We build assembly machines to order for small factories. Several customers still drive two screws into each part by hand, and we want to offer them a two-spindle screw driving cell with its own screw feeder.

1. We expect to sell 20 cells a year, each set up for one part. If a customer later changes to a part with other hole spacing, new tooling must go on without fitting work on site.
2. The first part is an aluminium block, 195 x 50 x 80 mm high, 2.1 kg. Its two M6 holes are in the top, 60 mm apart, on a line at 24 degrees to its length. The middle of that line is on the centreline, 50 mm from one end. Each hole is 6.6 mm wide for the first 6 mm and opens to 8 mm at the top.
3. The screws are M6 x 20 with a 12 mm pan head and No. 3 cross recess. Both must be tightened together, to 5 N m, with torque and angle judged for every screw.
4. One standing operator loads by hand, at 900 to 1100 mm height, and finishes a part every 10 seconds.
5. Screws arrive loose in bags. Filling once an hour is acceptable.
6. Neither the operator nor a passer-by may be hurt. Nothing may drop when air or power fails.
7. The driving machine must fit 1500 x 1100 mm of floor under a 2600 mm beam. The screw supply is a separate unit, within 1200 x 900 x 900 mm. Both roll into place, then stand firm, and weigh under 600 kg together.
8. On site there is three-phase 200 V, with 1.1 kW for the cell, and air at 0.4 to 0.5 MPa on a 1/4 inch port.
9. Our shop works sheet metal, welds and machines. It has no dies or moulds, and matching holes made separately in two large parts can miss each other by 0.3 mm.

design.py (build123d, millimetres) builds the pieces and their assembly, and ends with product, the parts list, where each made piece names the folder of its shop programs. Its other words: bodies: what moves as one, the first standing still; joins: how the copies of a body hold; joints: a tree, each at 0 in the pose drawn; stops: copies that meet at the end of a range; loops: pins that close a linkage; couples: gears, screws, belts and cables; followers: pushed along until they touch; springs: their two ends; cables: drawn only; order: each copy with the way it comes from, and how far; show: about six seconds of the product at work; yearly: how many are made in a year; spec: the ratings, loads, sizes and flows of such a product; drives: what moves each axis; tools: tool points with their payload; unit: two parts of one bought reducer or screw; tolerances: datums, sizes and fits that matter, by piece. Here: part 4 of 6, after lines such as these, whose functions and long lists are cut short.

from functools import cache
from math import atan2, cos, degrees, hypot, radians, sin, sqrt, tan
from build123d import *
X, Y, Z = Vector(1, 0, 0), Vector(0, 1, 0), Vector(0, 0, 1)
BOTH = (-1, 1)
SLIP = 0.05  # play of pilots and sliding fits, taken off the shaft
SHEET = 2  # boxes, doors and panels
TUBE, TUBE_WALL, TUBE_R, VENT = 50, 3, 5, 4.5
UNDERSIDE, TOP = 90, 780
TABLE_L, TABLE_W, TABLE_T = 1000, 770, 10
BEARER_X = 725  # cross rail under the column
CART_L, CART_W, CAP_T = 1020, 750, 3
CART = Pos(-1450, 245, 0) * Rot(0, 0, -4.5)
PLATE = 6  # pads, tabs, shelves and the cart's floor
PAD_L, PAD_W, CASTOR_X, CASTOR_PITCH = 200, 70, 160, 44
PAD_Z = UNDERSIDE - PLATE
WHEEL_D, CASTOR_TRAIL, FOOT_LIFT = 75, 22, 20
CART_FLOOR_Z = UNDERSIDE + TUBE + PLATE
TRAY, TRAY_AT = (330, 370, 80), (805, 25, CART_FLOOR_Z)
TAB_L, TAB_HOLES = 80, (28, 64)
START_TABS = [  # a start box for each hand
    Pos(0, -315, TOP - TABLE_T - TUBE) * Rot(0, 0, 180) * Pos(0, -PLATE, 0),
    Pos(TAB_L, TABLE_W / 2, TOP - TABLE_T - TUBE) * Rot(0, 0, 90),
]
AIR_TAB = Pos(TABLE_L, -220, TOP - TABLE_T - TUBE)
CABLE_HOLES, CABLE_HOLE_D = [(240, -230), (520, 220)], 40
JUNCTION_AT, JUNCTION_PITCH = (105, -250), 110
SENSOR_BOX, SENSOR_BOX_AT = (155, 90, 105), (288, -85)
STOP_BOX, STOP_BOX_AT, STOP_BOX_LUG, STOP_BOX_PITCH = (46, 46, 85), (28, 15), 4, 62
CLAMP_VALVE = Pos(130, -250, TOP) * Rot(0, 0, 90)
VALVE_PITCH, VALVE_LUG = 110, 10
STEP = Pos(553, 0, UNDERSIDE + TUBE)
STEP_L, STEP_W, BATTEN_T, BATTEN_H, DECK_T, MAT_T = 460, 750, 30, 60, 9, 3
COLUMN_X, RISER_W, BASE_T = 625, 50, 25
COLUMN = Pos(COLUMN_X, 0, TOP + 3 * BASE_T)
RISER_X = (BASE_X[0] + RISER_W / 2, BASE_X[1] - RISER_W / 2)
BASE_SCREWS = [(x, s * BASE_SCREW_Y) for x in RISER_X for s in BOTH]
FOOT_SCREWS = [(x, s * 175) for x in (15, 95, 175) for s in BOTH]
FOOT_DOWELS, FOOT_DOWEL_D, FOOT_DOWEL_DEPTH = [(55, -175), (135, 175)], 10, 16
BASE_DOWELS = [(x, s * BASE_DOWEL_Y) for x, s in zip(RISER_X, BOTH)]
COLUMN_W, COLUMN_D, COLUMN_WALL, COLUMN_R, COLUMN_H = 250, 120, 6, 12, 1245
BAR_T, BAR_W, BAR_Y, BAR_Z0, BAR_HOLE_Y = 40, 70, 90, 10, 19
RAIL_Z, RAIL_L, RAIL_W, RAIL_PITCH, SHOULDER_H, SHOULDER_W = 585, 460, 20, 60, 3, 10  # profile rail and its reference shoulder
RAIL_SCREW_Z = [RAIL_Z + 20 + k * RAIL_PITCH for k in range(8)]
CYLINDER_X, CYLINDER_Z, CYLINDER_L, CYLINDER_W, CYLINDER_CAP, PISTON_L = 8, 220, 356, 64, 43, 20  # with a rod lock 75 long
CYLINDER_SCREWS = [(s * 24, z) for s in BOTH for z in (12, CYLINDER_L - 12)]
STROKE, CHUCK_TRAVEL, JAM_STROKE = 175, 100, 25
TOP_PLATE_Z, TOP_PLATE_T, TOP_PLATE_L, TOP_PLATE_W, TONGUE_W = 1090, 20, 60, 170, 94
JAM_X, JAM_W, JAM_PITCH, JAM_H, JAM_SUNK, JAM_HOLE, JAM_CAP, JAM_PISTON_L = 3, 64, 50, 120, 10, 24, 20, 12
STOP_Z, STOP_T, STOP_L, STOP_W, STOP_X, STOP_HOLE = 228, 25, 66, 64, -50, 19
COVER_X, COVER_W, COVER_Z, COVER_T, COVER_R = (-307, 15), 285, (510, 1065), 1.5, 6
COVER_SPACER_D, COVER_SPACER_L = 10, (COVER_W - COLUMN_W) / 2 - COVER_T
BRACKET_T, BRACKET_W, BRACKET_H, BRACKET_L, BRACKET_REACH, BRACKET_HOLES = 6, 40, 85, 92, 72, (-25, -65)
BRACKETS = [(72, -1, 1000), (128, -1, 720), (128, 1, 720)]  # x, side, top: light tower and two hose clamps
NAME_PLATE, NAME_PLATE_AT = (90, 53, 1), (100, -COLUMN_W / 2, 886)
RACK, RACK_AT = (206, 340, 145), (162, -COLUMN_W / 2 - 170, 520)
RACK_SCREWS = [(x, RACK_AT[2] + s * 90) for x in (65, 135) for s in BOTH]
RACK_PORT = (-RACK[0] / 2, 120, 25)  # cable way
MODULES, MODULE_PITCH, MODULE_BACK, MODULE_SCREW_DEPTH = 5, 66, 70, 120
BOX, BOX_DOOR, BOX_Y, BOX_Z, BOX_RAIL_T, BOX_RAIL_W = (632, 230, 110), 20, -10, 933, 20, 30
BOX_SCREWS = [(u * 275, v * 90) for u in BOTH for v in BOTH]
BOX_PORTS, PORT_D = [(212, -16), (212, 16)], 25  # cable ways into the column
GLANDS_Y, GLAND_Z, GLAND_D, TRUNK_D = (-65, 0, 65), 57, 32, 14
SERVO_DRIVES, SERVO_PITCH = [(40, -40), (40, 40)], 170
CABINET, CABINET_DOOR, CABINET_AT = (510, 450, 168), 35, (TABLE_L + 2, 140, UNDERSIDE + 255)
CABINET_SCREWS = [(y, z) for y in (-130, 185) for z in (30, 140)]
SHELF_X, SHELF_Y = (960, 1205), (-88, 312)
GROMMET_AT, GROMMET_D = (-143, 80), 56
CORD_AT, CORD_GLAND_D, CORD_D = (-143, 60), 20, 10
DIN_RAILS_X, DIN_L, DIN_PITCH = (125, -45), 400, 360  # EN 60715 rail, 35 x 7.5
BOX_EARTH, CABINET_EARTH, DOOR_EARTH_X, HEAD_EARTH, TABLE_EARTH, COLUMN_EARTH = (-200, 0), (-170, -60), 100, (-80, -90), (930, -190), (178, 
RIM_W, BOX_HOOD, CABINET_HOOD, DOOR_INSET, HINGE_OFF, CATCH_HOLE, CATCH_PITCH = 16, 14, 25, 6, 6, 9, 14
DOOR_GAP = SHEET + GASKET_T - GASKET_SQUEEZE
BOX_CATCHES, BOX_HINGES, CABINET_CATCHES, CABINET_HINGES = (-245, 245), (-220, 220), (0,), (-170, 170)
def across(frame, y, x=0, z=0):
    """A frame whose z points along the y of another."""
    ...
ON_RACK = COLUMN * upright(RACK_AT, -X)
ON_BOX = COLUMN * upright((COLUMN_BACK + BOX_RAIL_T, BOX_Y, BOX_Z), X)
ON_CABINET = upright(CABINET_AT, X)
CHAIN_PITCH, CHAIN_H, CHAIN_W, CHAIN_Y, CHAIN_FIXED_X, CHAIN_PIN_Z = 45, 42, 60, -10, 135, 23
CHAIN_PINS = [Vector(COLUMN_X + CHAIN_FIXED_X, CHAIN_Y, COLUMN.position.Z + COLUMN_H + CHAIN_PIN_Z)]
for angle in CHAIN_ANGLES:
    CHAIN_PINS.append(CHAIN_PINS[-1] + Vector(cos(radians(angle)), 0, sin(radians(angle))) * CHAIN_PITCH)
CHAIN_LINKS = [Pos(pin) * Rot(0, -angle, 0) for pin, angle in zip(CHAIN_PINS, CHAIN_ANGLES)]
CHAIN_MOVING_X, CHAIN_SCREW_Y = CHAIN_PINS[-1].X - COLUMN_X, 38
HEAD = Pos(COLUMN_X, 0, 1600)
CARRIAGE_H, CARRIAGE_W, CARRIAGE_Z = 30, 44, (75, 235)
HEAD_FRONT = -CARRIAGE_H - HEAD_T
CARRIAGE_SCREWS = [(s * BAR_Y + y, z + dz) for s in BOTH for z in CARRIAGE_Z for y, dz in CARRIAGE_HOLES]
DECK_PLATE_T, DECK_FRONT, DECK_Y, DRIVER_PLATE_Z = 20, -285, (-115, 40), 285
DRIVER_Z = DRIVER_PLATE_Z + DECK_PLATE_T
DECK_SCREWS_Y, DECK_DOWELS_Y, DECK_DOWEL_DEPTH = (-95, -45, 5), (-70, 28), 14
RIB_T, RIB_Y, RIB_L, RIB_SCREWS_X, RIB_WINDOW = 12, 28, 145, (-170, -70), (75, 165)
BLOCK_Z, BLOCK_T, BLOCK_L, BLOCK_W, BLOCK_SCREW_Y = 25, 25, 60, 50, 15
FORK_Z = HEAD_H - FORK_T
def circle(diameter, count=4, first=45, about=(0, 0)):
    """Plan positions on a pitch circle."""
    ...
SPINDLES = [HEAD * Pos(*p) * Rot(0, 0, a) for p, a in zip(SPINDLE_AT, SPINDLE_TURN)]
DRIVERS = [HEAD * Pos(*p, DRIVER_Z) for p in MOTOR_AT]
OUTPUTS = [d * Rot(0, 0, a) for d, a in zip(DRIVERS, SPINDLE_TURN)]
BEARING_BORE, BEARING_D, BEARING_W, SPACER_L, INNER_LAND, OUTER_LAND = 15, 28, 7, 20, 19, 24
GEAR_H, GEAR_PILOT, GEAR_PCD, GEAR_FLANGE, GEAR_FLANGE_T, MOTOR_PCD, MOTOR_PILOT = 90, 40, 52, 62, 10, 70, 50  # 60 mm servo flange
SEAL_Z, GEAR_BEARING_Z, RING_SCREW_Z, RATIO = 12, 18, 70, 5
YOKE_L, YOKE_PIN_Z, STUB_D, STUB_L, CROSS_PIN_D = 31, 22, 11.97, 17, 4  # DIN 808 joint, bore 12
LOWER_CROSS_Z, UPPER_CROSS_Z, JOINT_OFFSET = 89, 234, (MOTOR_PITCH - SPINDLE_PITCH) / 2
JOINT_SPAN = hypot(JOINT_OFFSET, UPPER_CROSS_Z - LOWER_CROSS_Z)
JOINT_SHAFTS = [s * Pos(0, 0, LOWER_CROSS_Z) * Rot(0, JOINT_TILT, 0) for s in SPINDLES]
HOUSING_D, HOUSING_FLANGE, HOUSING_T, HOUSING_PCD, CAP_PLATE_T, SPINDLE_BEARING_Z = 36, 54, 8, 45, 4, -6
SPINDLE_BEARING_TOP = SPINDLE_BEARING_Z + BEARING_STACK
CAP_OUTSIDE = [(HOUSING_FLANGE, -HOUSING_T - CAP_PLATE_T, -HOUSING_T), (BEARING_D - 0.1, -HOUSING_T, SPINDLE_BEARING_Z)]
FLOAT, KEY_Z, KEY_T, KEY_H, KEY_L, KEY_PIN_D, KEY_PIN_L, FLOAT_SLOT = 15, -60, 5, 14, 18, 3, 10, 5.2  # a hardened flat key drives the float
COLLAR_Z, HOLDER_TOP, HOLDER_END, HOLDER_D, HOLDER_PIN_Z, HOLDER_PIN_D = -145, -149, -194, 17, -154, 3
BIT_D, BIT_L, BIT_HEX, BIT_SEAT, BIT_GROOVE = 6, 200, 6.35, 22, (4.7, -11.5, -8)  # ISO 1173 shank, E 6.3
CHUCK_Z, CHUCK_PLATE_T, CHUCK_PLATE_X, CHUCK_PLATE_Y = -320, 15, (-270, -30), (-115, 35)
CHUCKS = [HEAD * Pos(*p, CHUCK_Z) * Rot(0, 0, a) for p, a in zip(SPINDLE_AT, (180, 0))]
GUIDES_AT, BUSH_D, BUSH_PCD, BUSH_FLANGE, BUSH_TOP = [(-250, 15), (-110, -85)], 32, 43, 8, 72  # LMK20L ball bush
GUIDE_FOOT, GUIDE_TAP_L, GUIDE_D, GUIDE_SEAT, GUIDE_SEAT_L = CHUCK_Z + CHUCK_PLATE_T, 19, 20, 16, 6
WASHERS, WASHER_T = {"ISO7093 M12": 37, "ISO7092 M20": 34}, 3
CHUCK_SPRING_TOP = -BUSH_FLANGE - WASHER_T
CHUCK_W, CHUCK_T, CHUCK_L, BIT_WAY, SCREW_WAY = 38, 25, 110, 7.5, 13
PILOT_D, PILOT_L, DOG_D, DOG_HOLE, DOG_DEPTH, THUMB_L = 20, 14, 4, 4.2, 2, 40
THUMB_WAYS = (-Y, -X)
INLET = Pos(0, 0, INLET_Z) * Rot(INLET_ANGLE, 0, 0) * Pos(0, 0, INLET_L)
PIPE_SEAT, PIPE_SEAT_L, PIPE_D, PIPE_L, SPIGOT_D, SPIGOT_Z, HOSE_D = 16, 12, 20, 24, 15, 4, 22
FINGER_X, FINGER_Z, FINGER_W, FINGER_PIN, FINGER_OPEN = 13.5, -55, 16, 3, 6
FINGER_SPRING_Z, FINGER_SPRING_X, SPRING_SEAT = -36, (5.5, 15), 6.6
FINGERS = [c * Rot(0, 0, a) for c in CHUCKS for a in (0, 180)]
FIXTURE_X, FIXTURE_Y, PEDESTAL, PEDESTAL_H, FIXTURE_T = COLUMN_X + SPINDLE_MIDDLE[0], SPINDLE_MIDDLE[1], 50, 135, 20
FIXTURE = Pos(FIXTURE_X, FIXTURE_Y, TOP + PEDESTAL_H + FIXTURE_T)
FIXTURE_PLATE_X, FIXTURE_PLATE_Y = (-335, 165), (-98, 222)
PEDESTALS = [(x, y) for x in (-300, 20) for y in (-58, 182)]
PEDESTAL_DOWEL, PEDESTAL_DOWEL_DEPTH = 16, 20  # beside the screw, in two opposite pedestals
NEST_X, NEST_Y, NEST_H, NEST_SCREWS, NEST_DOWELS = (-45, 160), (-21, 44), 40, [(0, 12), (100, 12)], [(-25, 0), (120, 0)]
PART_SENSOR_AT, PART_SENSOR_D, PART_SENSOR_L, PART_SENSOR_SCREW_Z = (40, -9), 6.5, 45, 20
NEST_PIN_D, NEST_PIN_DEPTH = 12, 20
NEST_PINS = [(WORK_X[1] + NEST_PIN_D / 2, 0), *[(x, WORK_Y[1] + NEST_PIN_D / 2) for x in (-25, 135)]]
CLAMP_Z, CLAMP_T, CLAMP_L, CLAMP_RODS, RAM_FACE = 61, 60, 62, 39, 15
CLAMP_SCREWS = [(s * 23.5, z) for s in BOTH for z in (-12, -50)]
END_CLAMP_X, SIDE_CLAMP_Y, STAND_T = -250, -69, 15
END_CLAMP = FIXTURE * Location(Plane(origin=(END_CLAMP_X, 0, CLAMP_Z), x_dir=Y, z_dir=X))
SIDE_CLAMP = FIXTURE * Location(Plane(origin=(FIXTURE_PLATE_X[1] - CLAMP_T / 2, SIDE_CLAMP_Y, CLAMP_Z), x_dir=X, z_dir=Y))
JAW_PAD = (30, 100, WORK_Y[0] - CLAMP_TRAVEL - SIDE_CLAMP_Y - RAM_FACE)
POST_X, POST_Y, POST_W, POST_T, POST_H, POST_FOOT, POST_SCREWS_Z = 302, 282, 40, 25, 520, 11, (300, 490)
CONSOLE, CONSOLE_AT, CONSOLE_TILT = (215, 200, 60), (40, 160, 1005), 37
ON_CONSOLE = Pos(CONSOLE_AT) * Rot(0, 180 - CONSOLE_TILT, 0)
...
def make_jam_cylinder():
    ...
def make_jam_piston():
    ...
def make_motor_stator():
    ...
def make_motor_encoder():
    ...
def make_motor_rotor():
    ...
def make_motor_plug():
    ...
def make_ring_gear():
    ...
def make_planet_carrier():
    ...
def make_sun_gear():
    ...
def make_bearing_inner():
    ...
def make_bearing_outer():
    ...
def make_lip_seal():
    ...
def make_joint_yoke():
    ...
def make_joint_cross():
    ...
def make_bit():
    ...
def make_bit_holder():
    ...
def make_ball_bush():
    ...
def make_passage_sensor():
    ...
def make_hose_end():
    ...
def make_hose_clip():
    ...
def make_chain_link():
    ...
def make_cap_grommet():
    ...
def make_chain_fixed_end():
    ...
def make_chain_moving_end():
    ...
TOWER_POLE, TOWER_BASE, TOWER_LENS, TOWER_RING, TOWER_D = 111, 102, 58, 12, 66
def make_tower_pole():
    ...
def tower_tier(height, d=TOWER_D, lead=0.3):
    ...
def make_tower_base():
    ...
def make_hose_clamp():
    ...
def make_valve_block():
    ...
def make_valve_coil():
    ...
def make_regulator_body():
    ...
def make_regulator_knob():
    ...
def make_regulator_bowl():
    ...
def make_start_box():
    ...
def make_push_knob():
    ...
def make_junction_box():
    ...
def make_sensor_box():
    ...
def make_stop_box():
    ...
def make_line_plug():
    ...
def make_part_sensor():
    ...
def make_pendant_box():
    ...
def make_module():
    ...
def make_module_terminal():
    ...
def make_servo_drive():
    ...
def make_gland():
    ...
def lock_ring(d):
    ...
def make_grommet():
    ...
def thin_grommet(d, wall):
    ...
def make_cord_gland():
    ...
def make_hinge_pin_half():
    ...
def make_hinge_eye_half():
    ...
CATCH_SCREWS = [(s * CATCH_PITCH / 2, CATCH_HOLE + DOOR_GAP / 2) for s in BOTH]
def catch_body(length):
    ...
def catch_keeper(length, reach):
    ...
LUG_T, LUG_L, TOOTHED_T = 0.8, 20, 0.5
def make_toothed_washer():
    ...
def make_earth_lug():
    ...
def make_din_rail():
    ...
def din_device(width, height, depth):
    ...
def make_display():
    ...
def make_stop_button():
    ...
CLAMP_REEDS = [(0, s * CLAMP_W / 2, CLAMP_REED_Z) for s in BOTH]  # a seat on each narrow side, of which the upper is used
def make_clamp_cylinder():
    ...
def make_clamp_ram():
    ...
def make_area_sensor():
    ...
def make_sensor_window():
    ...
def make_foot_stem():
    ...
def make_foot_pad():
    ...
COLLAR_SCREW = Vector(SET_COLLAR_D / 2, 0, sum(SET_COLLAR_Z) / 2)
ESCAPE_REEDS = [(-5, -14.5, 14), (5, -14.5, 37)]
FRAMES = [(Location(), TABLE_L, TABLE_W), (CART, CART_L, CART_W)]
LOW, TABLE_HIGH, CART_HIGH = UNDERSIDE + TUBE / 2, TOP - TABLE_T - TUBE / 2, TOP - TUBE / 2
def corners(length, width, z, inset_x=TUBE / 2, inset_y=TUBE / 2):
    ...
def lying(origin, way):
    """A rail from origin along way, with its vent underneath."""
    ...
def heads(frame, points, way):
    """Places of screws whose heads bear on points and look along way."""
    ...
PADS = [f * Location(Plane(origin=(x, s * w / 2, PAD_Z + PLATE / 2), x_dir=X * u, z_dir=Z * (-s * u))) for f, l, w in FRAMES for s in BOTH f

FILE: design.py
CASTORS = [p * Rot(0, 0, a) for p, a in zip([f * p for f, l, w in FRAMES for p in corners(l, w, PAD_Z, CASTOR_X, PAD_W / 2)], (0, 270, 0, 270, 0, 0, 0, 0))]
FEET = [f * p for f, l, w in FRAMES for p in corners(l, w, 0)]
ON_BRACKETS = [COLUMN * Pos(x, s * COLUMN_W / 2, top) * Rot(0, 0, 90 + 90 * s) for x, s, top in BRACKETS]
BRACKET_TIPS = [b * Pos(0, -BRACKET_REACH, 0) for b in ON_BRACKETS]
TOWER = [BRACKET_TIPS[0] * Pos(0, 0, TOWER_POLE + TOWER_BASE + k * (TOWER_LENS + TOWER_RING)) for k in range(3)]
ON_CYLINDER = COLUMN * Pos(CYLINDER_X, 0, CYLINDER_Z)
ON_JAM = COLUMN * Pos(JAM_X, 0, TOP_PLATE_Z + TOP_PLATE_T)
ON_STOP = COLUMN * Pos(0, -BAR_Y, STOP_Z)
LANDING = HEAD * Pos(STOP_X, -BAR_Y, CHUCK_Z - CHUCK_TRAVEL)
JAM_LANDING = HEAD * Pos(JAM_X, 0, FORK_Z - STROKE + JAM_STROKE)
COVER_SPACERS = [COLUMN * spot((x, s * COLUMN_W / 2, z), Y * s) for s in BOTH for x, z in COVER_SCREWS]
UPPER_CROSSES = [s * Pos(JOINT_OFFSET, 0, UPPER_CROSS_Z) for s in SPINDLES]
LOWER_CROSSES = [s * Pos(0, 0, LOWER_CROSS_Z) for s in SPINDLES]
# From the spindle up: its yoke, the joint shaft's two, and the driver's
YOKES = [y for low, mid, high in zip(LOWER_CROSSES, JOINT_SHAFTS, UPPER_CROSSES) for y in (low, mid * Rot(180, 0, 90), mid * Pos(0, 0, JOINT_SPAN) * Rot(0, 0, 90), high * Rot(180, 0, 0))]
STACKS = [s * Pos(0, 0, SPINDLE_BEARING_Z) for s in SPINDLES] + [d * Pos(0, 0, GEAR_BEARING_Z) for d in DRIVERS]
BEARINGS = [s * Pos(0, 0, z) for s in STACKS for z in (0, BEARING_W + SPACER_L)]
PIPES = [c * INLET for c in CHUCKS] + [ON_ESCAPE * Pos(x, y, ESCAPE_Z[0]) * Rot(180, 0, 0) for x, y in DROPS]
POSTS = [Pos(POST_X, s * POST_Y, TOP) * Rot(0, 0, 90 + 90 * s) for s in BOTH]
ON_PAD, ON_GUARD = SIDE_CLAMP * Pos(0, 0, RAM_FACE), FIXTURE * Pos(0, FIXTURE_PLATE_Y[0], 0)
FEEDER_VALVE = FEEDER * Location(Plane(origin=(FEEDER_VALVE_AT[0], -SUPPORT_Y - PLATE, FEEDER_VALVE_AT[1]), x_dir=Z, z_dir=-Y))
VALVES = [HEAD_VALVE, CLAMP_VALVE, FEEDER_VALVE]
DOORS = [(ON_BOX, BOX, BOX_DOOR, BOX_HINGES, BOX_CATCHES), (ON_CABINET, CABINET, CABINET_DOOR, CABINET_HINGES, CABINET_CATCHES)]
ON_DOORS = [f * Pos(0, 0, size[2] + DOOR_GAP + depth) * Rot(0, 180, 0) for f, size, depth, _, _ in DOORS]
HINGES = [f * Pos(x, -size[1] / 2 - HINGE_OFF, size[2] + DOOR_GAP / 2) for f, size, _, xs, _ in DOORS for x in xs]
CATCHES = [f * Pos(x, size[1] / 2, size[2] + DOOR_GAP / 2) for f, size, _, _, xs in DOORS for x in xs]
GLANDS = heads(ON_BOX, [(-BOX[0] / 2, y, GLAND_Z) for y in GLANDS_Y], -X)
CORD_GLAND = ON_CABINET * spot((CORD_AT[0], -CABINET[1] / 2, CORD_AT[1]), -Y)
DIN_RAILS = [ON_CABINET * Pos(x, 0, SHEET) for x in DIN_RAILS_X]
EARTHS = [
    ON_BOX * Pos(*BOX_EARTH, SHEET), ON_CABINET * Pos(*CABINET_EARTH, SHEET),
    *[across(door, SHEET + DOOR_INSET - size[1] / 2, DOOR_EARTH_X, depth - CATCH_HOLE) for door, (_, size, depth, _, _) in zip(ON_DOORS, DOORS)],
    HEAD * Pos(*HEAD_EARTH, DRIVER_Z) * Rot(0, 0, 90), Pos(*TABLE_EARTH, TOP), COLUMN * Pos(*COLUMN_EARTH, 0),
]
LUGS = [e * Pos(0, 0, TOOTHED_T) for e in EARTHS]  # each on a toothed washer, which bites through the paint
BALLS = [FEEDER * Pos(x, y, (CART_FLOOR_Z + BALL_Z - FEEDER_AT[2] + x * sin(radians(FEEDER_LEAN))) / cos(radians(FEEDER_LEAN))) for x, y in FEEDER_FEET]
SHAFT_ENDS = [f * Location(Plane(origin=(0, s * (SUPPORT_Y + PLATE), 0), x_dir=-X, z_dir=Y * s)) for s in BOTH for f in (ON_PIVOT, ON_CLEARING)]
ON_GEARMOTOR = across(ON_CRANK, SUPPORT_Y + PLATE)
ROLLERS = [across(ON_CRANK, CRANK_Y, z=-CRANK_R), across(ON_PIVOT, TAIL_Y, TAIL.X, TAIL.Y)]
ON_CRANK_DISC = across(ON_CRANK, CRANK_Y)
ON_ESCAPE_CYLINDER = across(ON_ESCAPE, ESCAPE_W / 2, *SLIDE_ROD)
ON_REEDS = [
    *[ON_CYLINDER * Pos(p) for p in REEDS], ON_JAM * Pos(JAM_REED), END_CLAMP * Pos(CLAMP_REEDS[1]), SIDE_CLAMP * Pos(CLAMP_REEDS[0]) * Rot(0, 0, 180),
    *[ON_ESCAPE_CYLINDER * Pos(p) * Rot(0, 0, 180) for p in ESCAPE_REEDS],
]
ON_PART_SENSOR = FIXTURE * Pos(*PART_SENSOR_AT, NEST_H - 0.5)
ON_STOP_BOX, ON_LEVEL_SENSOR = Pos(*STOP_BOX_AT, TOP), FEEDER * Pos(NOSE_PANEL[0], 0, 0)
LEAF_CLAMPS = [ON_VIBRATOR * leaf * Pos(LEAF_T, 0, z) for leaf in LEAVES for z in LEAF_SCREW_Z]
ON_STRIP = FEEDER * Pos(0, -TRACK / 2 - TRACK_T, 0)
LINE_PLUGS = [Pos(800, -240, 1440), Pos(1103, -188, 565)]
ON_PENDANT = STEP * Pos(-60, 290, BATTEN_H + DECK_T + MAT_T)
HERE = Location()

# What each set of standard parts holds: its standard name and its places.
# Set screws, and the screws and nuts of spindles, pistons, cam followers and vibrator, are set with medium thread locker.
FASTENERS = {
    "castors": ("ISO7380 M6x8", [h for c in CASTORS for h in heads(c, at_z(CASTOR_HOLES, -2.5), -Z)]),
    "feet": ("ISO4032 M16", [f * spot((0, 0, PAD_Z), -Z) for f in FEET]),
    "step": ("WOOD 4x40", heads(STEP, at_z(STEP_SCREWS, BATTEN_H + DECK_T), Z)),
    "base": ("ISO4762 M10x60", heads(COLUMN, at_z(BASE_SCREWS, -BASE_T), Z)),
    "column": ("ISO4762 M12x45", heads(COLUMN, at_z(FOOT_SCREWS, 0), Z)),
    "column dowels": ("ISO2338 10x40", heads(COLUMN, at_z(FOOT_DOWELS, -BASE_T - FOOT_DOWEL_DEPTH), Z)),
    "base dowels": ("ISO2338 8x60", heads(COLUMN, at_z(BASE_DOWELS, -3 * BASE_T - TABLE_T), Z)),
    "rails": ("ISO4762 M5x20", heads(COLUMN, [(-9, s * BAR_Y, z) for s in BOTH for z in RAIL_SCREW_Z], -X)),
    "cylinder": ("ISO4762 M6x70", heads(ON_CYLINDER, at_x(CYLINDER_SCREWS, -CYLINDER_W / 2), -X)),
    "reed switches": ("ISO7380 M3x10", [r * spot((0, 6, REED_SCREW_Z), Y) for r in ON_REEDS]),
    "piston": ("ISO4035 M16", [HEAD * Pos(CYLINDER_X, 0, BLOCK_Z + BLOCK_T)]),
    "top plate": ("ISO4762 M8x75", heads(COLUMN * Pos(0, 0, TOP_PLATE_Z), at_x(TOP_PLATE_SCREWS, -TOP_PLATE_L), -X)),
    "jam cylinder": ("ISO4762 M6x120", heads(ON_JAM * Pos(-JAM_X, 0, 0), at_z(JAM_SCREWS, JAM_H - JAM_SUNK), Z)),
    "jam rod": ("ROD M10x250", [ON_JAM * Pos(0, 0, 10)]),
    "jam lock": ("ISO4035 M10", [ON_JAM * spot((0, 0, -5), -Z)]),
    "jam stop": ("ISO4032 M10", heads(JAM_LANDING, [(0, 0, 0), (0, 0, -NUTS["ISO4032 M10"][1])], -Z)),
    "stop bracket": ("ISO4762 M8x70", heads(ON_STOP, at_x(STOP_SCREWS, 9 - STOP_L), -X)),
    "stop rod": ("ROD M16x190", [ON_STOP * Pos(STOP_X, 0, 192)]),
    "stop nuts": ("ISO4035 M16", [ON_STOP * Pos(STOP_X, 0, STOP_T), LANDING * Pos(0, 0, -16), LANDING * Pos(0, 0, -8)]),
    "cover": ("ISO7380 M4x30", [s * Pos(0, 0, COVER_SPACER_L + COVER_T) for s in COVER_SPACERS]),
    "brackets": ("ISO4762 M6x12", [h for b in ON_BRACKETS for h in heads(b, [(0, -BRACKET_T, z) for z in BRACKET_HOLES], -Y)]),
    "bracket nuts": ("ISO4035 M12", [t * spot((0, 0, -BRACKET_T), -Z) for t in BRACKET_TIPS]),
    "valves": ("ISO4762 M5x16", [h for v in VALVES for h in heads(v, at_z(VALVE_HOLES, VALVE_LUG), Z)]),
    "tabs": ("ISO4762 M6x16", [h for tab in START_TABS for h in heads(tab, [(x, 0, TUBE / 2) for x in TAB_HOLES], -Y)] + heads(AIR_TAB, [(x, PLATE, TUBE / 2) for x in TAB_HOLES], Y)),
    "junction": ("ISO4762 M5x20", heads(HERE, at_z(JUNCTION_SCREWS + SENSOR_BOX_SCREWS, TOP), Z)),
    "stop box": ("ISO7380 M5x12", heads(ON_STOP_BOX, at_z(STOP_BOX_HOLES, STOP_BOX_LUG), Z)),
    "rack": ("ISO7380 M6x8", heads(COLUMN, at_y(RACK_SCREWS, -COLUMN_W / 2 - SHEET), -Y)),
    "modules": ("ISO7380 M4x8", heads(ON_RACK, [(-RACK[0] / 2, y, MODULE_SCREW_DEPTH) for y in MODULES_Y], -X)),
    "box": ("ISO4762 M6x30", heads(ON_BOX, at_z(BOX_SCREWS, SHEET), Z)),
    "servo drives": ("ISO7380 M4x8", heads(ON_BOX, at_z(SERVO_SCREWS, SHEET + 4), Z)),
    "cabinet": ("ISO7380 M6x8", heads(ON_CABINET, at_x(CABINET_SCREWS, SHEET - CABINET[0] / 2), X)),
    "DIN rails": ("ISO7380 M4x6", heads(ON_CABINET, at_z(DIN_SCREWS, SHEET + 1), Z)),
    "sheet earth": ("ISO7380 M4x6", [e * Pos(0, 0, LUG_T + TOOTHED_T) for e in EARTHS[:4]]),
    "plate earth": ("ISO7380 M4x8", [e * Pos(0, 0, LUG_T + TOOTHED_T) for e in EARTHS[4:]]),
    "catches": ("ISO7380 M3x8", [h for c in CATCHES for h in heads(c, [(x, 4, -z) for x, z in CATCH_SCREWS], Y)]),
    "keepers": ("ISO7380 M3x8", [h for c in CATCHES for h in heads(c, at_y(CATCH_SCREWS, 4 - DOOR_INSET), Y)]),
    "console": ("ISO7380 M5x12", [h for s in BOTH for h in heads(ON_CONSOLE, at_y(CONSOLE_SCREWS, s * (CONSOLE[1] / 2 + LEG_T)), Y * s)]),
    "console nuts": ("ISO4032 M5", [h for s in BOTH for h in heads(ON_CONSOLE, at_y(CONSOLE_SCREWS, s * (CONSOLE[1] / 2 - SHEET)), Y * -s)]),
    "console leg": ("ISO4762 M6x12", [h for leg in CONSOLE_LEGS for h in heads(leg, at_z(LEG_SCREWS, LEG_T), Z)]),
    "chain foot": ("ISO7380 M5x10", heads(COLUMN, [(CHAIN_FIXED_X, CHAIN_Y + s * CHAIN_SCREW_Y, COLUMN_H + 1.5) for s in BOTH], Z)),
    "chain head": ("ISO7380 M5x10", heads(HEAD, at_z(CHAIN_SCREWS, DRIVER_Z + 1.5), Z)),
    "carriages": ("ISO4762 M5x16", heads(HEAD, at_x(CARRIAGE_SCREWS, HEAD_FRONT + 6), -X)),
    "drive block": ("ISO4762 M8x20", heads(HEAD, at_x(BLOCK_SCREWS, HEAD_FRONT + 9), -X)),
    "fork": ("ISO4762 M6x20", heads(HEAD, at_x(FORK_SCREWS, HEAD_FRONT + 7), -X)),
    "decks": ("ISO4762 M6x20", heads(HEAD, at_x(DECK_SCREWS, -CARRIAGE_H - 7), X)),
    "deck dowels": ("ISO2338 6x28", heads(HEAD, at_x(DECK_DOWELS, HEAD_FRONT - DECK_DOWEL_DEPTH), X)),
    "carriage pins": ("ISO2338 6x28", heads(HEAD, at_x(CARRIAGE_PINS, HEAD_FRONT), X)),
    "rib": ("ISO4762 M6x35", heads(HEAD, at_z(RIB_SCREWS, 0), -Z) + heads(HEAD, at_z(RIB_SCREWS, DRIVER_Z), Z)),
    "ball bushes": ("ISO4762 M5x20", heads(HEAD, at_z(BUSH_SCREWS, -BUSH_FLANGE), -Z)),
    "housings": ("ISO4762 M4x20", heads(HEAD, at_z(HOUSING_SCREWS, CAP_OUTSIDE[0][1]), -Z)),
    "gear housings": ("ISO4762 M5x30", heads(HEAD, at_z(GEAR_SCREWS, DRIVER_PLATE_Z), -Z)),
    "motors": ("ISO4762 M4x16", [h for d in DRIVERS for h in heads(d, at_z(circle(MOTOR_PCD), GEAR_H + 8), Z)]),
    "ring gears": ("ISO4026 M5x8", [d * spot((0, MOTOR_PILOT / 2 + 6, RING_SCREW_Z), Y) for d in DRIVERS]),
    "yokes": ("ISO8752 4x24", [y * spot((0, -12, -YOKE_PIN_Z), Y) for y in YOKES]),
    "spindles": ("ISO4035 M14x1.5", [s * Pos(0, 0, SPINDLE_BEARING_TOP + SPACER_L) for s in SPINDLES]),
    "floats": ("ISO8752 3x10", [s * spot((-KEY_PIN_L / 2, 0, KEY_Z), X) for s in SPINDLES]),
    "holders": ("ISO8752 3x16", [s * spot((0, -8, HOLDER_PIN_Z), Y) for s in SPINDLES]),
    "guide rods": ("ISO4762 M8x25", heads(HEAD, at_z(GUIDES_AT, CHUCK_Z), -Z)),
    "spring seats": ("ISO7092 M20", heads(HEAD, at_z(GUIDES_AT, CHUCK_SPRING_TOP), Z)),
    "home washers": ("ISO7093 M12", heads(HEAD, at_z(GUIDES_AT, BUSH_TOP), Z)),
    "home nuts": ("ISO4035 M12", [h for z in (0, NUTS["ISO4035 M12"][1]) for h in heads(HEAD, at_z(GUIDES_AT, BUSH_TOP + WASHER_T + z), Z)]),
    "chucks": ("THUMB M6x40", [HEAD * spot(tip + way * THUMB_L + Z * CHUCK_Z, way) for tip, way in zip(THUMB_TIPS, THUMB_WAYS)]),
    "fingers": ("KNURLED 3x24", [c * spot((s * FINGER_X, CHUCK_T / 2 - 24, FINGER_Z), Y) for c in CHUCKS for s in (1, -1)]),
    "feed pipes": ("ISO4026 M4x5", [p * spot((-(PIPE_SEAT - SLIP) / 2 - 5, 0, -PIPE_SEAT_L / 2), -X) for p in PIPES]),
    "pedestal feet": ("ISO4762 M8x25", heads(HERE, at_z(PEDESTAL_FEET, TOP - TABLE_T), -Z)),
    "pedestals": ("ISO4762 M8x35", heads(FIXTURE, at_z(PEDESTALS, 0), Z)),
    "pedestal dowels": ("ISO2338 8x30", [h for z in (-FIXTURE_T - PEDESTAL_H - TABLE_T, -FIXTURE_T - PEDESTAL_DOWEL_DEPTH) for h in heads(FIXTURE, at_z(PEDESTAL_DOWELS, z), Z)]),
    "nest dowels": ("ISO2338 8x30", heads(FIXTURE, at_z(NEST_DOWELS, -FIXTURE_T), Z)),
    "part sensor": ("ISO4026 M4x8", [FIXTURE * spot((PART_SENSOR_AT[0], PART_SENSOR_AT[1] - PART_SENSOR_D / 2 - 8, PART_SENSOR_SCREW_Z), -Y)]),
    "nest": ("ISO4762 M8x35", heads(FIXTURE, at_z(NEST_SCREWS, -FIXTURE_T), -Z)),
    "nest pins": ("ISO2338 12x50", heads(FIXTURE, at_z(NEST_PINS, NEST_H - NEST_PIN_DEPTH), Z)),
    "stand": ("ISO4762 M6x35", heads(FIXTURE, at_z(STAND_FEET, -FIXTURE_T), -Z)),
    "upright": ("ISO4762 M6x30", heads(FIXTURE, at_x(UPRIGHT_SCREWS, FIXTURE_PLATE_X[1] + STAND_T), X)),
    "clamps": ("ISO4762 M6x70", [h for c in (END_CLAMP, SIDE_CLAMP) for h in heads(c, at_x(CLAMP_SCREWS, -CLAMP_T / 2), -X)]),
    "guard post": ("ISO4762 M6x35", heads(FIXTURE, at_z(GUARD_FEET, -FIXTURE_T), -Z)),
    "guard": ("ISO4762 M6x20", heads(ON_GUARD, at_y(GUARD_PLATE_SCREWS, -PLATE), -Y)),
    "pad": ("ISO4762 M8x20", heads(ON_PAD, at_z(JAW_SCREWS, JAW_PAD[2] - 9), Z)),
    "posts": ("ISO4762 M6x25", heads(HERE, at_z(POST_FEET, TOP - TABLE_T), -Z)),
    "area sensors": ("ISO4762 M5x35", [h for p in POSTS for h in heads(p, [(0, -POST_T / 2, z) for z in POST_SCREWS_Z], -Y)]),
    "under bed": ("ISO4032 M10", heads(FEEDER, at_z(FEEDER_FEET, BED_Z), -Z)),

    "over bed": ("ISO4032 M10", heads(FEEDER, at_z(FEEDER_FEET, BED_Z + BED_T), Z)),
    "sides": ("ISO7380 M4x8", [h for s in BOTH for h in heads(FEEDER, at_y(SIDE_SCREWS, s * FEEDER_W / 2), Y * s)]),
    "lids": ("ISO7380 M4x8", heads(FEEDER, [(x, s * LID_SCREW_Y, FEEDER_H + LID_T) for x in LIDS_X for s in BOTH], Z)),
    "fill deck": ("ISO7380 M4x8", heads(ON_FILL, at_z(FILL_SCREWS, SHEET), Z)),
    "interlock": ("ISO4762 M4x20", [h for half in (ON_INTERLOCK, ON_MAGNET) for h in heads(half, at_z(INTERLOCK_HOLES, INTERLOCK[2]), Z)]),
    "level sensor": ("ISO4762 M4x16", heads(ON_LEVEL_SENSOR, at_x(LEVEL_SENSOR_SCREWS, LEVEL_SENSOR_T), X)),
    "scoop guard": ("ISO4762 M4x10", heads(ON_BASKET, at_x(GUARD_SCREWS, BASKET_X[0] - BASKET_T), -X)),
    "basket": ("ISO4762 M4x10", [h for s in BOTH for h in heads(ON_BASKET, at_y(BASKET_SCREWS, s * (SUPPORT_Y + PLATE)), Y * s)]),
    "gear motor": ("ISO4762 M5x50", heads(FEEDER, at_y(GEARMOTOR_SCREWS, SUPPORT_Y + PLATE + 45), Y)),
    "crank": ("ISO4026 M6x10", [ON_CRANK * spot((SHAFT_FLAT + 10, CRANK_Y + CRANK_SCREW_Z, 0), X)]),
    "crank disc": ("ISO7380 M5x16", heads(ON_CRANK_DISC, at_z(SLIP_SCREWS, 0), -Z)),
    "shaft pins": ("ISO8752 4x32", [place * Pos(0, 0, -SHAFT_PIN_L / 2) for place in SHAFT_PINS]),
    "collars": ("ISO4026 M6x8", [s * spot(((SHAFT_D - SLIP) / 2 + 8, 0, COLLAR_SCREW.Z), X) for s in SHAFT_ENDS[:3]]),
    "cam followers": ("ISO4032 M6", [r * Pos(0, 0, LEVER_T) for r in ROLLERS]),
    "clearing plate": ("ISO7380 M4x8", heads(ON_CLEARING, [(SHAFT_FLAT + WIPER_T, s * WIPER_SCREW_Y, 0) for s in BOTH], X)),
    "vibrator": ("ISO4762 M6x20", heads(ON_VIBRATOR, at_z(VIBRATOR_SCREWS, -PLATE), -Z)),
    "solenoid": ("ISO4762 M4x10", heads(ON_VIBRATOR, at_z(SOLENOID_SCREWS, VIBRATOR_BASE_Z[1] + 4), Z)),
    "leaves": ("ISO4762 M4x12", [h for clamp in LEAF_CLAMPS for h in heads(clamp, [(LEAF_CLAMP_T, s * LEAF_SCREW_Y, 0) for s in BOTH], X)]),
    "rail plates": ("ISO4762 M4x25", heads(ON_STRIP, at_y(TRACK_SCREWS, -STRIP_CARRIER_T), -Y)),
    "head strip": ("ISO4762 M4x12", heads(ON_STRIP, at_y(STRIP_SCREWS, -STRIP_CARRIER_T), -Y)),
    "rail nuts": ("ISO10511 M4", heads(FEEDER, at_y(TRACK_SCREWS, TRACK / 2 + TRACK_T), Y)),
    "escapement": ("ISO4762 M5x60", heads(ON_ESCAPE, at_z(ESCAPE_SCREWS, ESCAPE_Z[1] + ESCAPE_CAP_T), Z)),
    "escapement cylinder": ("ISO4762 M3x60", heads(ON_ESCAPE, at_y(ESCAPE_CYLINDER_SCREWS, ESCAPE_W / 2 + 50), Y)),
    "cord clamp": ("ISO4762 M4x20", heads(FEEDER, at_z(CORD_CLAMP_SCREWS, BED_Z + BED_T + CORD_CLAMP_H), Z)),
    "board": ("ISO4762 M3x16", heads(ON_BOARD, at_z(BOARD_HOLES, BOARD[2]), Z)),
}


def behind(key, grip, *which):
    """Places of the nuts for some screws of a set."""
    return [FASTENERS[key][1][k - 1] * spot((0, 0, -grip), -Z) for k in which]


def panel_nuts(sizes):
    return [h for s in BOTH for h in heads(FEEDER, at_y(sizes[3], s * (FEEDER_W / 2 - PANEL_GRIP)), Y * -s)]


EARTH_GRIP, CATCH_GRIP, PANEL_GRIP = TOOTHED_T + LUG_T + SHEET, 4 + SHEET, 2 * SHEET
# The clinch nuts of each sheet: its copy, the thread and their places
CLINCHED = [
    ("Drive box-1", 4, behind("servo drives", 4 + SHEET, 1, 2, 3, 4) + behind("sheet earth", EARTH_GRIP, 1)),
    ("Drive box-1", 3, behind("catches", CATCH_GRIP, 1, 2, 3, 4)),
    ("Cabinet-1", 4, behind("DIN rails", 1 + SHEET, 1, 2, 3, 4) + behind("sheet earth", EARTH_GRIP, 2)),
    ("Cabinet-1", 3, behind("catches", CATCH_GRIP, 5, 6)),
    ("Box door-1", 4, behind("sheet earth", EARTH_GRIP, 3)),
    ("Box door-1", 3, behind("keepers", CATCH_GRIP, 1, 2, 3, 4)),
    ("Cabinet door-1", 4, behind("sheet earth", EARTH_GRIP, 4)),
    ("Cabinet door-1", 3, behind("keepers", CATCH_GRIP, 5, 6)),
    ("Rear panel-1", 4, panel_nuts(REAR_PANEL)),
    ("Lower panel-1", 4, panel_nuts(LOWER_PANEL)),
    ("Nose panel-1", 4, panel_nuts(NOSE_PANEL) + behind("level sensor", LEVEL_SENSOR_T + SHEET, 1, 2)),
    ("Feeder near side-1", 4, behind("lids", LID_T + SHEET, 1, 3) + behind("fill deck", PANEL_GRIP, 1, 3)),
    ("Feeder far side-1", 4, behind("lids", LID_T + SHEET, 2, 4) + behind("fill deck", PANEL_GRIP, 2, 4)),
    ("Fill deck-1", 4, behind("interlock", INTERLOCK[2] + SHEET, 1, 2)),
    ("Fill flap-1", 4, behind("interlock", INTERLOCK[2] + SHEET, 3, 4)),
]
FASTENERS |= {f"{sheet} M{m}": (f"CLINCH M{m}", places) for sheet, m, places in CLINCHED}
KINDS = {
    "ISO4762": "Cap screw", "ISO7380": "Button screw", "ISO4026": "Set screw", "ISO4032": "Nut", "ISO4035": "Thin nut", "ISO10511": "Lock nut", "CLINCH": "Clinch nut", "ISO7092": "Washer", "ISO7093": "Washer",
    "ISO2338": "Dowel pin", "ISO8752": "Spring pin", "THUMB": "Thumb screw", "KNURLED": "Knurled pin", "ROD": "Threaded rod", "WOOD": "Wood screw",
}


def kind(name):
    return KINDS[name.split()[0]] + " " + name.split()[1]


def fitted(name):
    """All copies of one standard part."""
    return [place * make_standard(name) for standard, places in FASTENERS.values() if standard == name for place in places]


def copies(piece, places):
    return [place * piece for place in places]


if __name__ == "__main__":
    assembly = Compound(children=[
        *copies(make_table_leg(), corners(TABLE_L, TABLE_W, UNDERSIDE)),  # Table leg
        *copies(make_table_long_rail(), [lying((TUBE, s * (TABLE_W - TUBE) / 2, z), X) for z in (LOW, TABLE_HIGH) for s in BOTH]),  # Table long rail
        *copies(make_table_cross_rail(), [lying((x, TUBE - TABLE_W / 2, z), Y) for z in (LOW, TABLE_HIGH) for x in (TUBE / 2, TABLE_L - TUBE / 2)]),  # Table cross rail
        lying((BEARER_X, TUBE - TABLE_W / 2, TABLE_HIGH), Y) * make_table_cross_rail(),  # Table cross rail-5
        Pos(0, 0, TOP) * make_table_plate(),  # Table plate-1
        *copies(make_castor_pad(), PADS),  # Castor pad
        *copies(make_mounting_tab(), START_TABS + [AIR_TAB]),  # Mounting tab
        Pos(SHELF_X[0], 0, PAD_Z) * make_cabinet_shelf(),  # Cabinet shelf-1
        *copies(make_castor_fork(), CASTORS),  # Castor fork
        *copies(make_castor_wheel(), [c * spot((CASTOR_TRAIL, 0, WHEEL_D / 2 - PAD_Z), Y) for c in CASTORS]),  # Castor wheel
        *copies(make_levelling_foot(), [f * Pos(0, 0, FOOT_LIFT) for f in FEET]),  # Levelling foot
        *copies(make_step_end(), [STEP * Pos(0, s * (STEP_W - BATTEN_T) / 2, 0) for s in BOTH]),  # Step end
        *copies(make_step_side(), [STEP * Pos(s * (STEP_L - BATTEN_T) / 2, 0, 0) * Rot(0, 0, 90) for s in BOTH]),  # Step side
        STEP * Pos(0, 0, BATTEN_H) * make_step_deck(),  # Step deck-1
        STEP * Pos(0, 0, BATTEN_H + DECK_T) * make_step_mat(),  # Step mat-1
        ON_PENDANT * make_pendant_box(),  # Pendant box-1
        ON_PENDANT * Pos(0, 0, 75) * make_push_knob(),  # Pendant knob-1
        ON_STOP_BOX * make_stop_box(),  # Stop box-1
        ON_STOP_BOX * spot((0, -STOP_BOX[1] / 2, STOP_BOX[2] - 20), -Y) * make_push_knob(),  # Stop knob-1
        *copies(make_riser(), [COLUMN * Pos(x, 0, -3 * BASE_T) * Rot(0, 0, a) for x, a in zip(RISER_X, (0, 180))]),  # Riser
        COLUMN * Pos(0, 0, -2 * BASE_T) * make_base_plate(),  # Base plate-1
        COLUMN * Pos(0, 0, -BASE_T) * make_column_foot(),  # Column foot-1
        COLUMN * make_column_tube(),  # Column tube-1
        COLUMN * Pos(0, 0, COLUMN_H - PLATE) * make_column_cap(),  # Column cap-1
        COLUMN * Pos(CHAIN_FIXED_X, CHAIN_Y, COLUMN_H) * make_cap_grommet(),  # Cap grommet-1
        *copies(make_guide_bar(), [COLUMN * Pos(0, s * BAR_Y, 0) for s in BOTH]),  # Guide bar
        *copies(make_guide_rail(), [COLUMN * Pos(0, s * BAR_Y, RAIL_Z) for s in BOTH]),  # Guide rail
        *copies(make_guide_carriage(), [HEAD * Pos(0, s * BAR_Y, z) for z in CARRIAGE_Z for s in BOTH]),  # Guide carriage
        ON_CYLINDER * make_head_cylinder(),  # Head cylinder-1
        ON_CYLINDER * make_head_piston(),  # Head piston-1
        *copies(make_reed_switch(), ON_REEDS),  # Reed switch
        COLUMN * Pos(0, 0, TOP_PLATE_Z) * make_top_plate(),  # Top plate-1
        ON_JAM * make_jam_cylinder(),  # Jam cylinder-1
        ON_JAM * make_jam_piston(),  # Jam piston-1
        ON_STOP * make_stop_bracket(),  # Stop bracket-1
        COLUMN * Pos(0, 0, COVER_Z[0]) * make_head_cover(),  # Head cover-1
        COLUMN * Pos(0, 0, COVER_Z[0]) * make_cover_side(),  # Cover side-1
        *copies(make_cover_spacer(), COVER_SPACERS),  # Cover spacer
        *copies(make_side_bracket(), ON_BRACKETS),  # Side bracket
        COLUMN * Location(Plane(origin=NAME_PLATE_AT, x_dir=X, z_dir=-Y)) * make_name_plate(),  # Name plate-1
        BRACKET_TIPS[0] * make_tower_pole(),  # Tower pole-1
        BRACKET_TIPS[0] * Pos(0, 0, TOWER_POLE) * make_tower_base(),  # Tower base-1
        TOWER[0] * tower_tier(TOWER_LENS),  # Green lamp-1
        TOWER[1] * tower_tier(TOWER_LENS),  # Amber lamp-1
        TOWER[2] * tower_tier(TOWER_LENS),  # Red lamp-1
        *copies(tower_tier(TOWER_RING, TOWER_D + 1, 1), [t * Pos(0, 0, TOWER_LENS) for t in TOWER]),  # Tower ring
        *copies(make_hose_clamp(), BRACKET_TIPS[1:]),  # Hose clamp
        *copies(make_line_plug(), LINE_PLUGS),  # Line plug
        *copies(make_valve_block(), VALVES),  # Valve block
        *copies(make_valve_coil(), [v * Pos(0, y, 0) for v in VALVES for y in (-30, 0, 30)]),  # Valve coil
        AIR_TAB * make_regulator_body(),  # Regulator body-1
        AIR_TAB * Pos(43, -31, 35) * make_regulator_knob(),  # Regulator knob-1
        AIR_TAB * Pos(43, -31, -25) * make_regulator_bowl(),  # Regulator bowl-1
        *copies(make_start_box(), START_TABS),  # Start box
        *copies(make_push_knob(), [box * spot((sum(TAB_HOLES) / 2, 76, 40), Y) for box in START_TABS]),  # Start knob
        Pos(*JUNCTION_AT, TOP - TABLE_T) * make_junction_box(),  # Junction box-1
        Pos(*SENSOR_BOX_AT, TOP - TABLE_T) * make_sensor_box(),  # Sensor box-1
        ON_RACK * make_rack(),  # Rack-1
        *copies(make_module(), [ON_RACK * Pos(0, y, 0) for y in MODULES_Y]),  # Module
        *copies(make_module_terminal(), [ON_RACK * Pos(x, y, RACK[2]) for y in MODULES_Y for x in (-20, 45)]),  # Module terminal
        *copies(make_box_rail(), [ON_BOX * Pos(0, y, 0) for _, y in BOX_SCREWS[:2]]),  # Box rail
        ON_BOX * make_drive_box(),  # Drive box-1
        ON_BOX * Pos(0, 0, BOX[2]) * make_box_rim(),  # Box rim-1
        ON_BOX * Pos(0, 0, BOX[2] + SHEET) * make_box_gasket(),  # Box gasket-1
        ON_DOORS[0] * make_box_door(),  # Box door-1
        *copies(make_servo_drive(), [ON_BOX * Pos(x, y, SHEET) for x, y in SERVO_DRIVES]),  # Servo drive
        *copies(make_gland(), GLANDS),  # Gland
        *copies(lock_ring(GLAND_D), [g * spot((0, 0, -SHEET), -Z) for g in GLANDS]),  # Gland nut
        ON_CABINET * make_cabinet(),  # Cabinet-1
        ON_CABINET * Pos(0, 0, CABINET[2]) * make_cabinet_rim(),  # Cabinet rim-1
        ON_CABINET * Pos(0, 0, CABINET[2] + SHEET) * make_cabinet_gasket(),  # Cabinet gasket-1
        ON_DOORS[1] * make_cabinet_door(),  # Cabinet door-1
        ON_CABINET * spot((GROMMET_AT[0], CABINET[1] / 2, GROMMET_AT[1]), Y) * make_grommet(),  # Grommet-1
        *copies(thin_grommet(PORT_D, SHEET), heads(ON_BOX, at_z(BOX_PORTS, SHEET), Z) + heads(ON_RACK, [RACK_PORT], -X)),  # Port grommet
        *copies(thin_grommet(PORT_D, COLUMN_WALL), heads(ON_BOX, at_z(BOX_PORTS, -BOX_RAIL_T), Z)),  # Column grommet
        *copies(thin_grommet(CABLE_HOLE_D, TABLE_T), heads(HERE, at_z(CABLE_HOLES, TOP), Z)),  # Table grommet
        CORD_GLAND * make_cord_gland(),  # Cord gland-1
        CORD_GLAND * spot((0, 0, -SHEET), -Z) * lock_ring(CORD_GLAND_D),  # Cord gland nut-1
        *copies(make_hinge_pin_half(), HINGES),  # Hinge pin half
        *copies(make_hinge_eye_half(), HINGES),  # Hinge eye half
        *copies(catch_body(32), CATCHES[:2]),  # Catch body
        *copies(catch_keeper(32, 18), CATCHES[:2]),  # Catch keeper
        CATCHES[2] * catch_body(24),  # Latch hook-1
        CATCHES[2] * catch_keeper(56, 30),  # Latch case-1
        *copies(make_earth_lug(), LUGS),  # Earth lug
        *copies(make_toothed_washer(), EARTHS),  # Toothed washer
        *copies(make_din_rail(), DIN_RAILS),  # DIN rail
        DIN_RAILS[0] * Pos(0, 130, 0) * din_device(54, 85, 75),  # Breaker-1
        DIN_RAILS[0] * Pos(0, 50, 0) * din_device(45, 80, 90),  # Contactor-1
        DIN_RAILS[0] * Pos(0, -30, 0) * din_device(45, 110, 110),  # Safety relay-1
        DIN_RAILS[0] * Pos(0, -70, 0) * din_device(22.5, 110, 110),  # Guard relay-1
        DIN_RAILS[0] * Pos(0, 10, 0) * din_device(22.5, 110, 110),  # Two-hand relay-1
        DIN_RAILS[0] * Pos(0, -120, 0) * din_device(60, 120, 120),  # Power supply-1
        DIN_RAILS[1] * Pos(0, -75, 0) * din_device(180, 90, 90),  # PLC-1
        DIN_RAILS[1] * Pos(0, 100, 0) * din_device(120, 55, 50),  # Terminal block-1
        ON_CONSOLE * make_console(),  # Console-1
        *copies(make_console_leg(), CONSOLE_LEGS),  # Console leg
        ON_CONSOLE * Pos(DISPLAY_X, 0, 0) * make_display(),  # Display-1
        ON_CONSOLE * Pos(BUTTON_X, 0, 0) * make_stop_button(),  # Stop button-1
        ON_CONSOLE * Pos(BUTTON_X, 0, SHEET) * lock_ring(22),  # Button nut-1
        Pos(CHAIN_PINS[0]) * Rot(0, 90, 0) * make_chain_fixed_end(),  # Chain fixed end-1
        *copies(make_chain_link(), CHAIN_LINKS),  # Chain link
        Pos(CHAIN_PINS[-1]) * Rot(0, 90, 0) * make_chain_moving_end(),  # Chain moving end-1
        HEAD * make_head_plate(),  # Head plate-1
        HEAD * make_spindle_plate(),  # Spindle plate-1
        HEAD * Pos(0, 0, DRIVER_PLATE_Z) * make_driver_plate(),  # Driver plate-1
        HEAD * Pos(0, RIB_Y, DECK_PLATE_T) * make_head_rib(),  # Head rib-1
        HEAD * Pos(0, 0, BLOCK_Z) * make_drive_block(),  # Drive block-1
        HEAD * Pos(0, 0, FORK_Z) * make_jam_fork(),  # Jam fork-1
        *copies(make_ball_bush(), [HEAD * Pos(*p) for p in GUIDES_AT]),  # Ball bush
        *copies(make_gear_housing(), DRIVERS),  # Gear housing
        *copies(make_lip_seal(), [d * Pos(0, 0, SEAL_Z) for d in DRIVERS]),  # Lip seal
        *copies(make_output_shaft(), OUTPUTS),  # Output shaft
        *copies(make_ring_gear(), DRIVERS),  # Ring gear
        *copies(make_planet_carrier(), OUTPUTS),  # Planet carrier
        *copies(make_sun_gear(), DRIVERS),  # Sun gear
        *copies(make_motor_stator(), [d * Pos(0, 0, GEAR_H) for d in DRIVERS]),  # Motor stator
        *copies(make_motor_rotor(), [d * Pos(0, 0, GEAR_H) for d in DRIVERS]),  # Motor rotor
        *copies(make_motor_encoder(), [d * Pos(0, 0, GEAR_H) for d in DRIVERS]),  # Motor encoder
        *copies(make_motor_plug(), [d * Pos(0, 0, GEAR_H) * Rot(0, 0, a) for d in DRIVERS for a in (0, 180)]),  # Motor plug
        *copies(make_bearing_inner(), BEARINGS),  # Bearing inner ring
        *copies(make_bearing_outer(), BEARINGS),  # Bearing outer ring
        *copies(make_inner_spacer(), [s * Pos(0, 0, BEARING_W) for s in STACKS] + [s * Pos(0, 0, SPINDLE_BEARING_TOP) for s in SPINDLES]),  # Inner spacer
        *copies(make_outer_spacer(), [s * Pos(0, 0, BEARING_W) for s in STACKS]),  # Outer spacer
        *copies(make_joint_yoke(), YOKES),  # Joint yoke
        *copies(make_joint_cross(), LOWER_CROSSES + UPPER_CROSSES),  # Joint cross
        *copies(make_joint_shaft(), [j * Rot(0, 0, 90) for j in JOINT_SHAFTS]),  # Joint shaft
        *copies(make_bearing_housing(), SPINDLES),  # Bearing housing
        *copies(make_bearing_cap(), SPINDLES),  # Bearing cap
        *copies(make_spindle(), SPINDLES),  # Spindle
        *copies(make_bit_shaft(), SPINDLES),  # Bit shaft
        *copies(make_float_key(), [s * Pos(0, 0, KEY_Z) for s in SPINDLES]),  # Float key
        *copies(make_thrust_spring(), [s * Pos(0, 0, COLLAR_Z) for s in SPINDLES]),  # Thrust spring
        *copies(make_bit_holder(), SPINDLES),  # Bit holder
        *copies(make_bit(), [s * Pos(0, 0, HOLDER_END + BIT_SEAT) for s in SPINDLES]),  # Bit
        HEAD * Pos(0, 0, CHUCK_Z) * make_chuck_plate(),  # Chuck plate-1
        *copies(make_guide_rod(), [HEAD * Pos(*p, GUIDE_FOOT) for p in GUIDES_AT]),  # Guide rod
        *copies(make_chuck_spring(), [HEAD * Pos(*p, GUIDE_FOOT) for p in GUIDES_AT]),  # Chuck spring
        *copies(make_chuck_body(), CHUCKS),  # Chuck body
        *copies(make_chuck_finger(), [f * Pos(FINGER_X, 0, FINGER_Z) for f in FINGERS]),  # Chuck finger

        *copies(make_finger_spring(), [f * spot((FINGER_SPRING_X[0], 0, FINGER_SPRING_Z), X) for f in FINGERS]),  # Finger spring
        *copies(make_feed_pipe(), PIPES),  # Feed pipe
        *copies(make_passage_sensor(), PIPES),  # Passage sensor
        *copies(make_hose_end(), PIPES),  # Hose end
        *copies(make_hose_clip(), PIPES),  # Hose clip
        *copies(make_pedestal(), [Pos(x, y, TOP) for x, y in PEDESTAL_FEET]),  # Pedestal
        FIXTURE * make_fixture_plate(),  # Fixture plate-1
        FIXTURE * make_nest(),  # Nest-1
        ON_PART_SENSOR * make_part_sensor(),  # Part sensor-1
        FIXTURE * Pos(0, 0, NEST_H) * make_workpiece(),  # Workpiece-1
        END_CLAMP * make_clamp_stand(),  # Clamp stand-1
        FIXTURE * Pos(FIXTURE_PLATE_X[1], 0, 0) * make_clamp_upright(),  # Clamp upright-1
        *copies(make_clamp_cylinder(), [END_CLAMP, SIDE_CLAMP]),  # Clamp cylinder
        *copies(make_clamp_ram(), [END_CLAMP, SIDE_CLAMP]),  # Clamp ram
        END_CLAMP * Pos(0, 0, RAM_FACE) * make_pusher(),  # Pusher-1
        ON_GUARD * make_guard_post(),  # Guard post-1
        ON_GUARD * make_side_guard(),  # Side guard-1
        ON_PAD * make_jaw_pad(),  # Jaw pad-1
        *copies(make_sensor_post(), POSTS),  # Sensor post
        *copies(make_area_sensor(), POSTS),  # Area sensor
        *copies(make_sensor_window(), POSTS),  # Sensor window
        *copies(make_cart_leg(), [CART * p for p in corners(CART_L, CART_W, UNDERSIDE)]),  # Cart leg
        *copies(make_cart_long_rail(), [CART * lying((TUBE, s * (CART_W - TUBE) / 2, z), X) for z in (LOW, CART_HIGH) for s in BOTH]),  # Cart long rail
        *copies(make_cart_cross_rail(), [CART * lying((x, TUBE - CART_W / 2, z), Y) for x, z in ((TUBE / 2, LOW), (CART_L - TUBE / 2, LOW), (CART_L - TUBE / 2, CART_HIGH))]),  # Cart cross rail
        *copies(make_leg_cap(), [CART * p for p in corners(CART_L, CART_W, TOP - CAP_T)]),  # Leg cap
        CART * Pos(CART_L / 2, 0, CART_FLOOR_Z - PLATE) * make_cart_floor(),  # Cart floor-1
        CART * Pos(CART_L, 0, TOP) * make_cart_cover(),  # Cart cover-1
        CART * Pos(TRAY_AT) * make_catch_tray(),  # Catch tray-1
        *copies(make_foot_pad(), [Pos(b.position) for b in BALLS]),  # Foot pad
        *copies(make_foot_stem(), BALLS),  # Foot stem
        FEEDER * make_feeder_bed(),  # Feeder bed-1
        FEEDER * Pos(0, -SUPPORT_Y - PLATE / 2, 0) * make_near_support(),  # Near support-1
        FEEDER * Pos(0, SUPPORT_Y + PLATE / 2, 0) * make_far_support(),  # Far support-1
        FEEDER * Pos(VIBRATOR_X, 0, SHELF_Z) * make_vibrator_shelf(),  # Vibrator shelf-1
        FEEDER * make_outrigger(),  # Outrigger-1
        FEEDER * Pos(0, -FEEDER_W / 2, 0) * make_feeder_near_side(),  # Feeder near side-1
        FEEDER * Pos(0, FEEDER_W / 2, 0) * make_feeder_far_side(),  # Feeder far side-1
        FEEDER * make_rear_panel(),  # Rear panel-1
        FEEDER * make_lower_panel(),  # Lower panel-1
        FEEDER * make_nose_panel(),  # Nose panel-1
        *copies(make_feeder_lid(), [FEEDER * Pos(x, 0, FEEDER_H) for x in LIDS_X]),  # Feeder lid
        FEEDER * Pos(LIDS_X[0], 0, FEEDER_H) * make_lid_end(),  # Lid end-1
        ON_FILL * make_fill_deck(),  # Fill deck-1
        ON_FILL * Pos(*FLAP_LEAD_AT, SHEET) * thin_grommet(FLAP_LEAD_HOLE, SHEET),  # Deck grommet-1
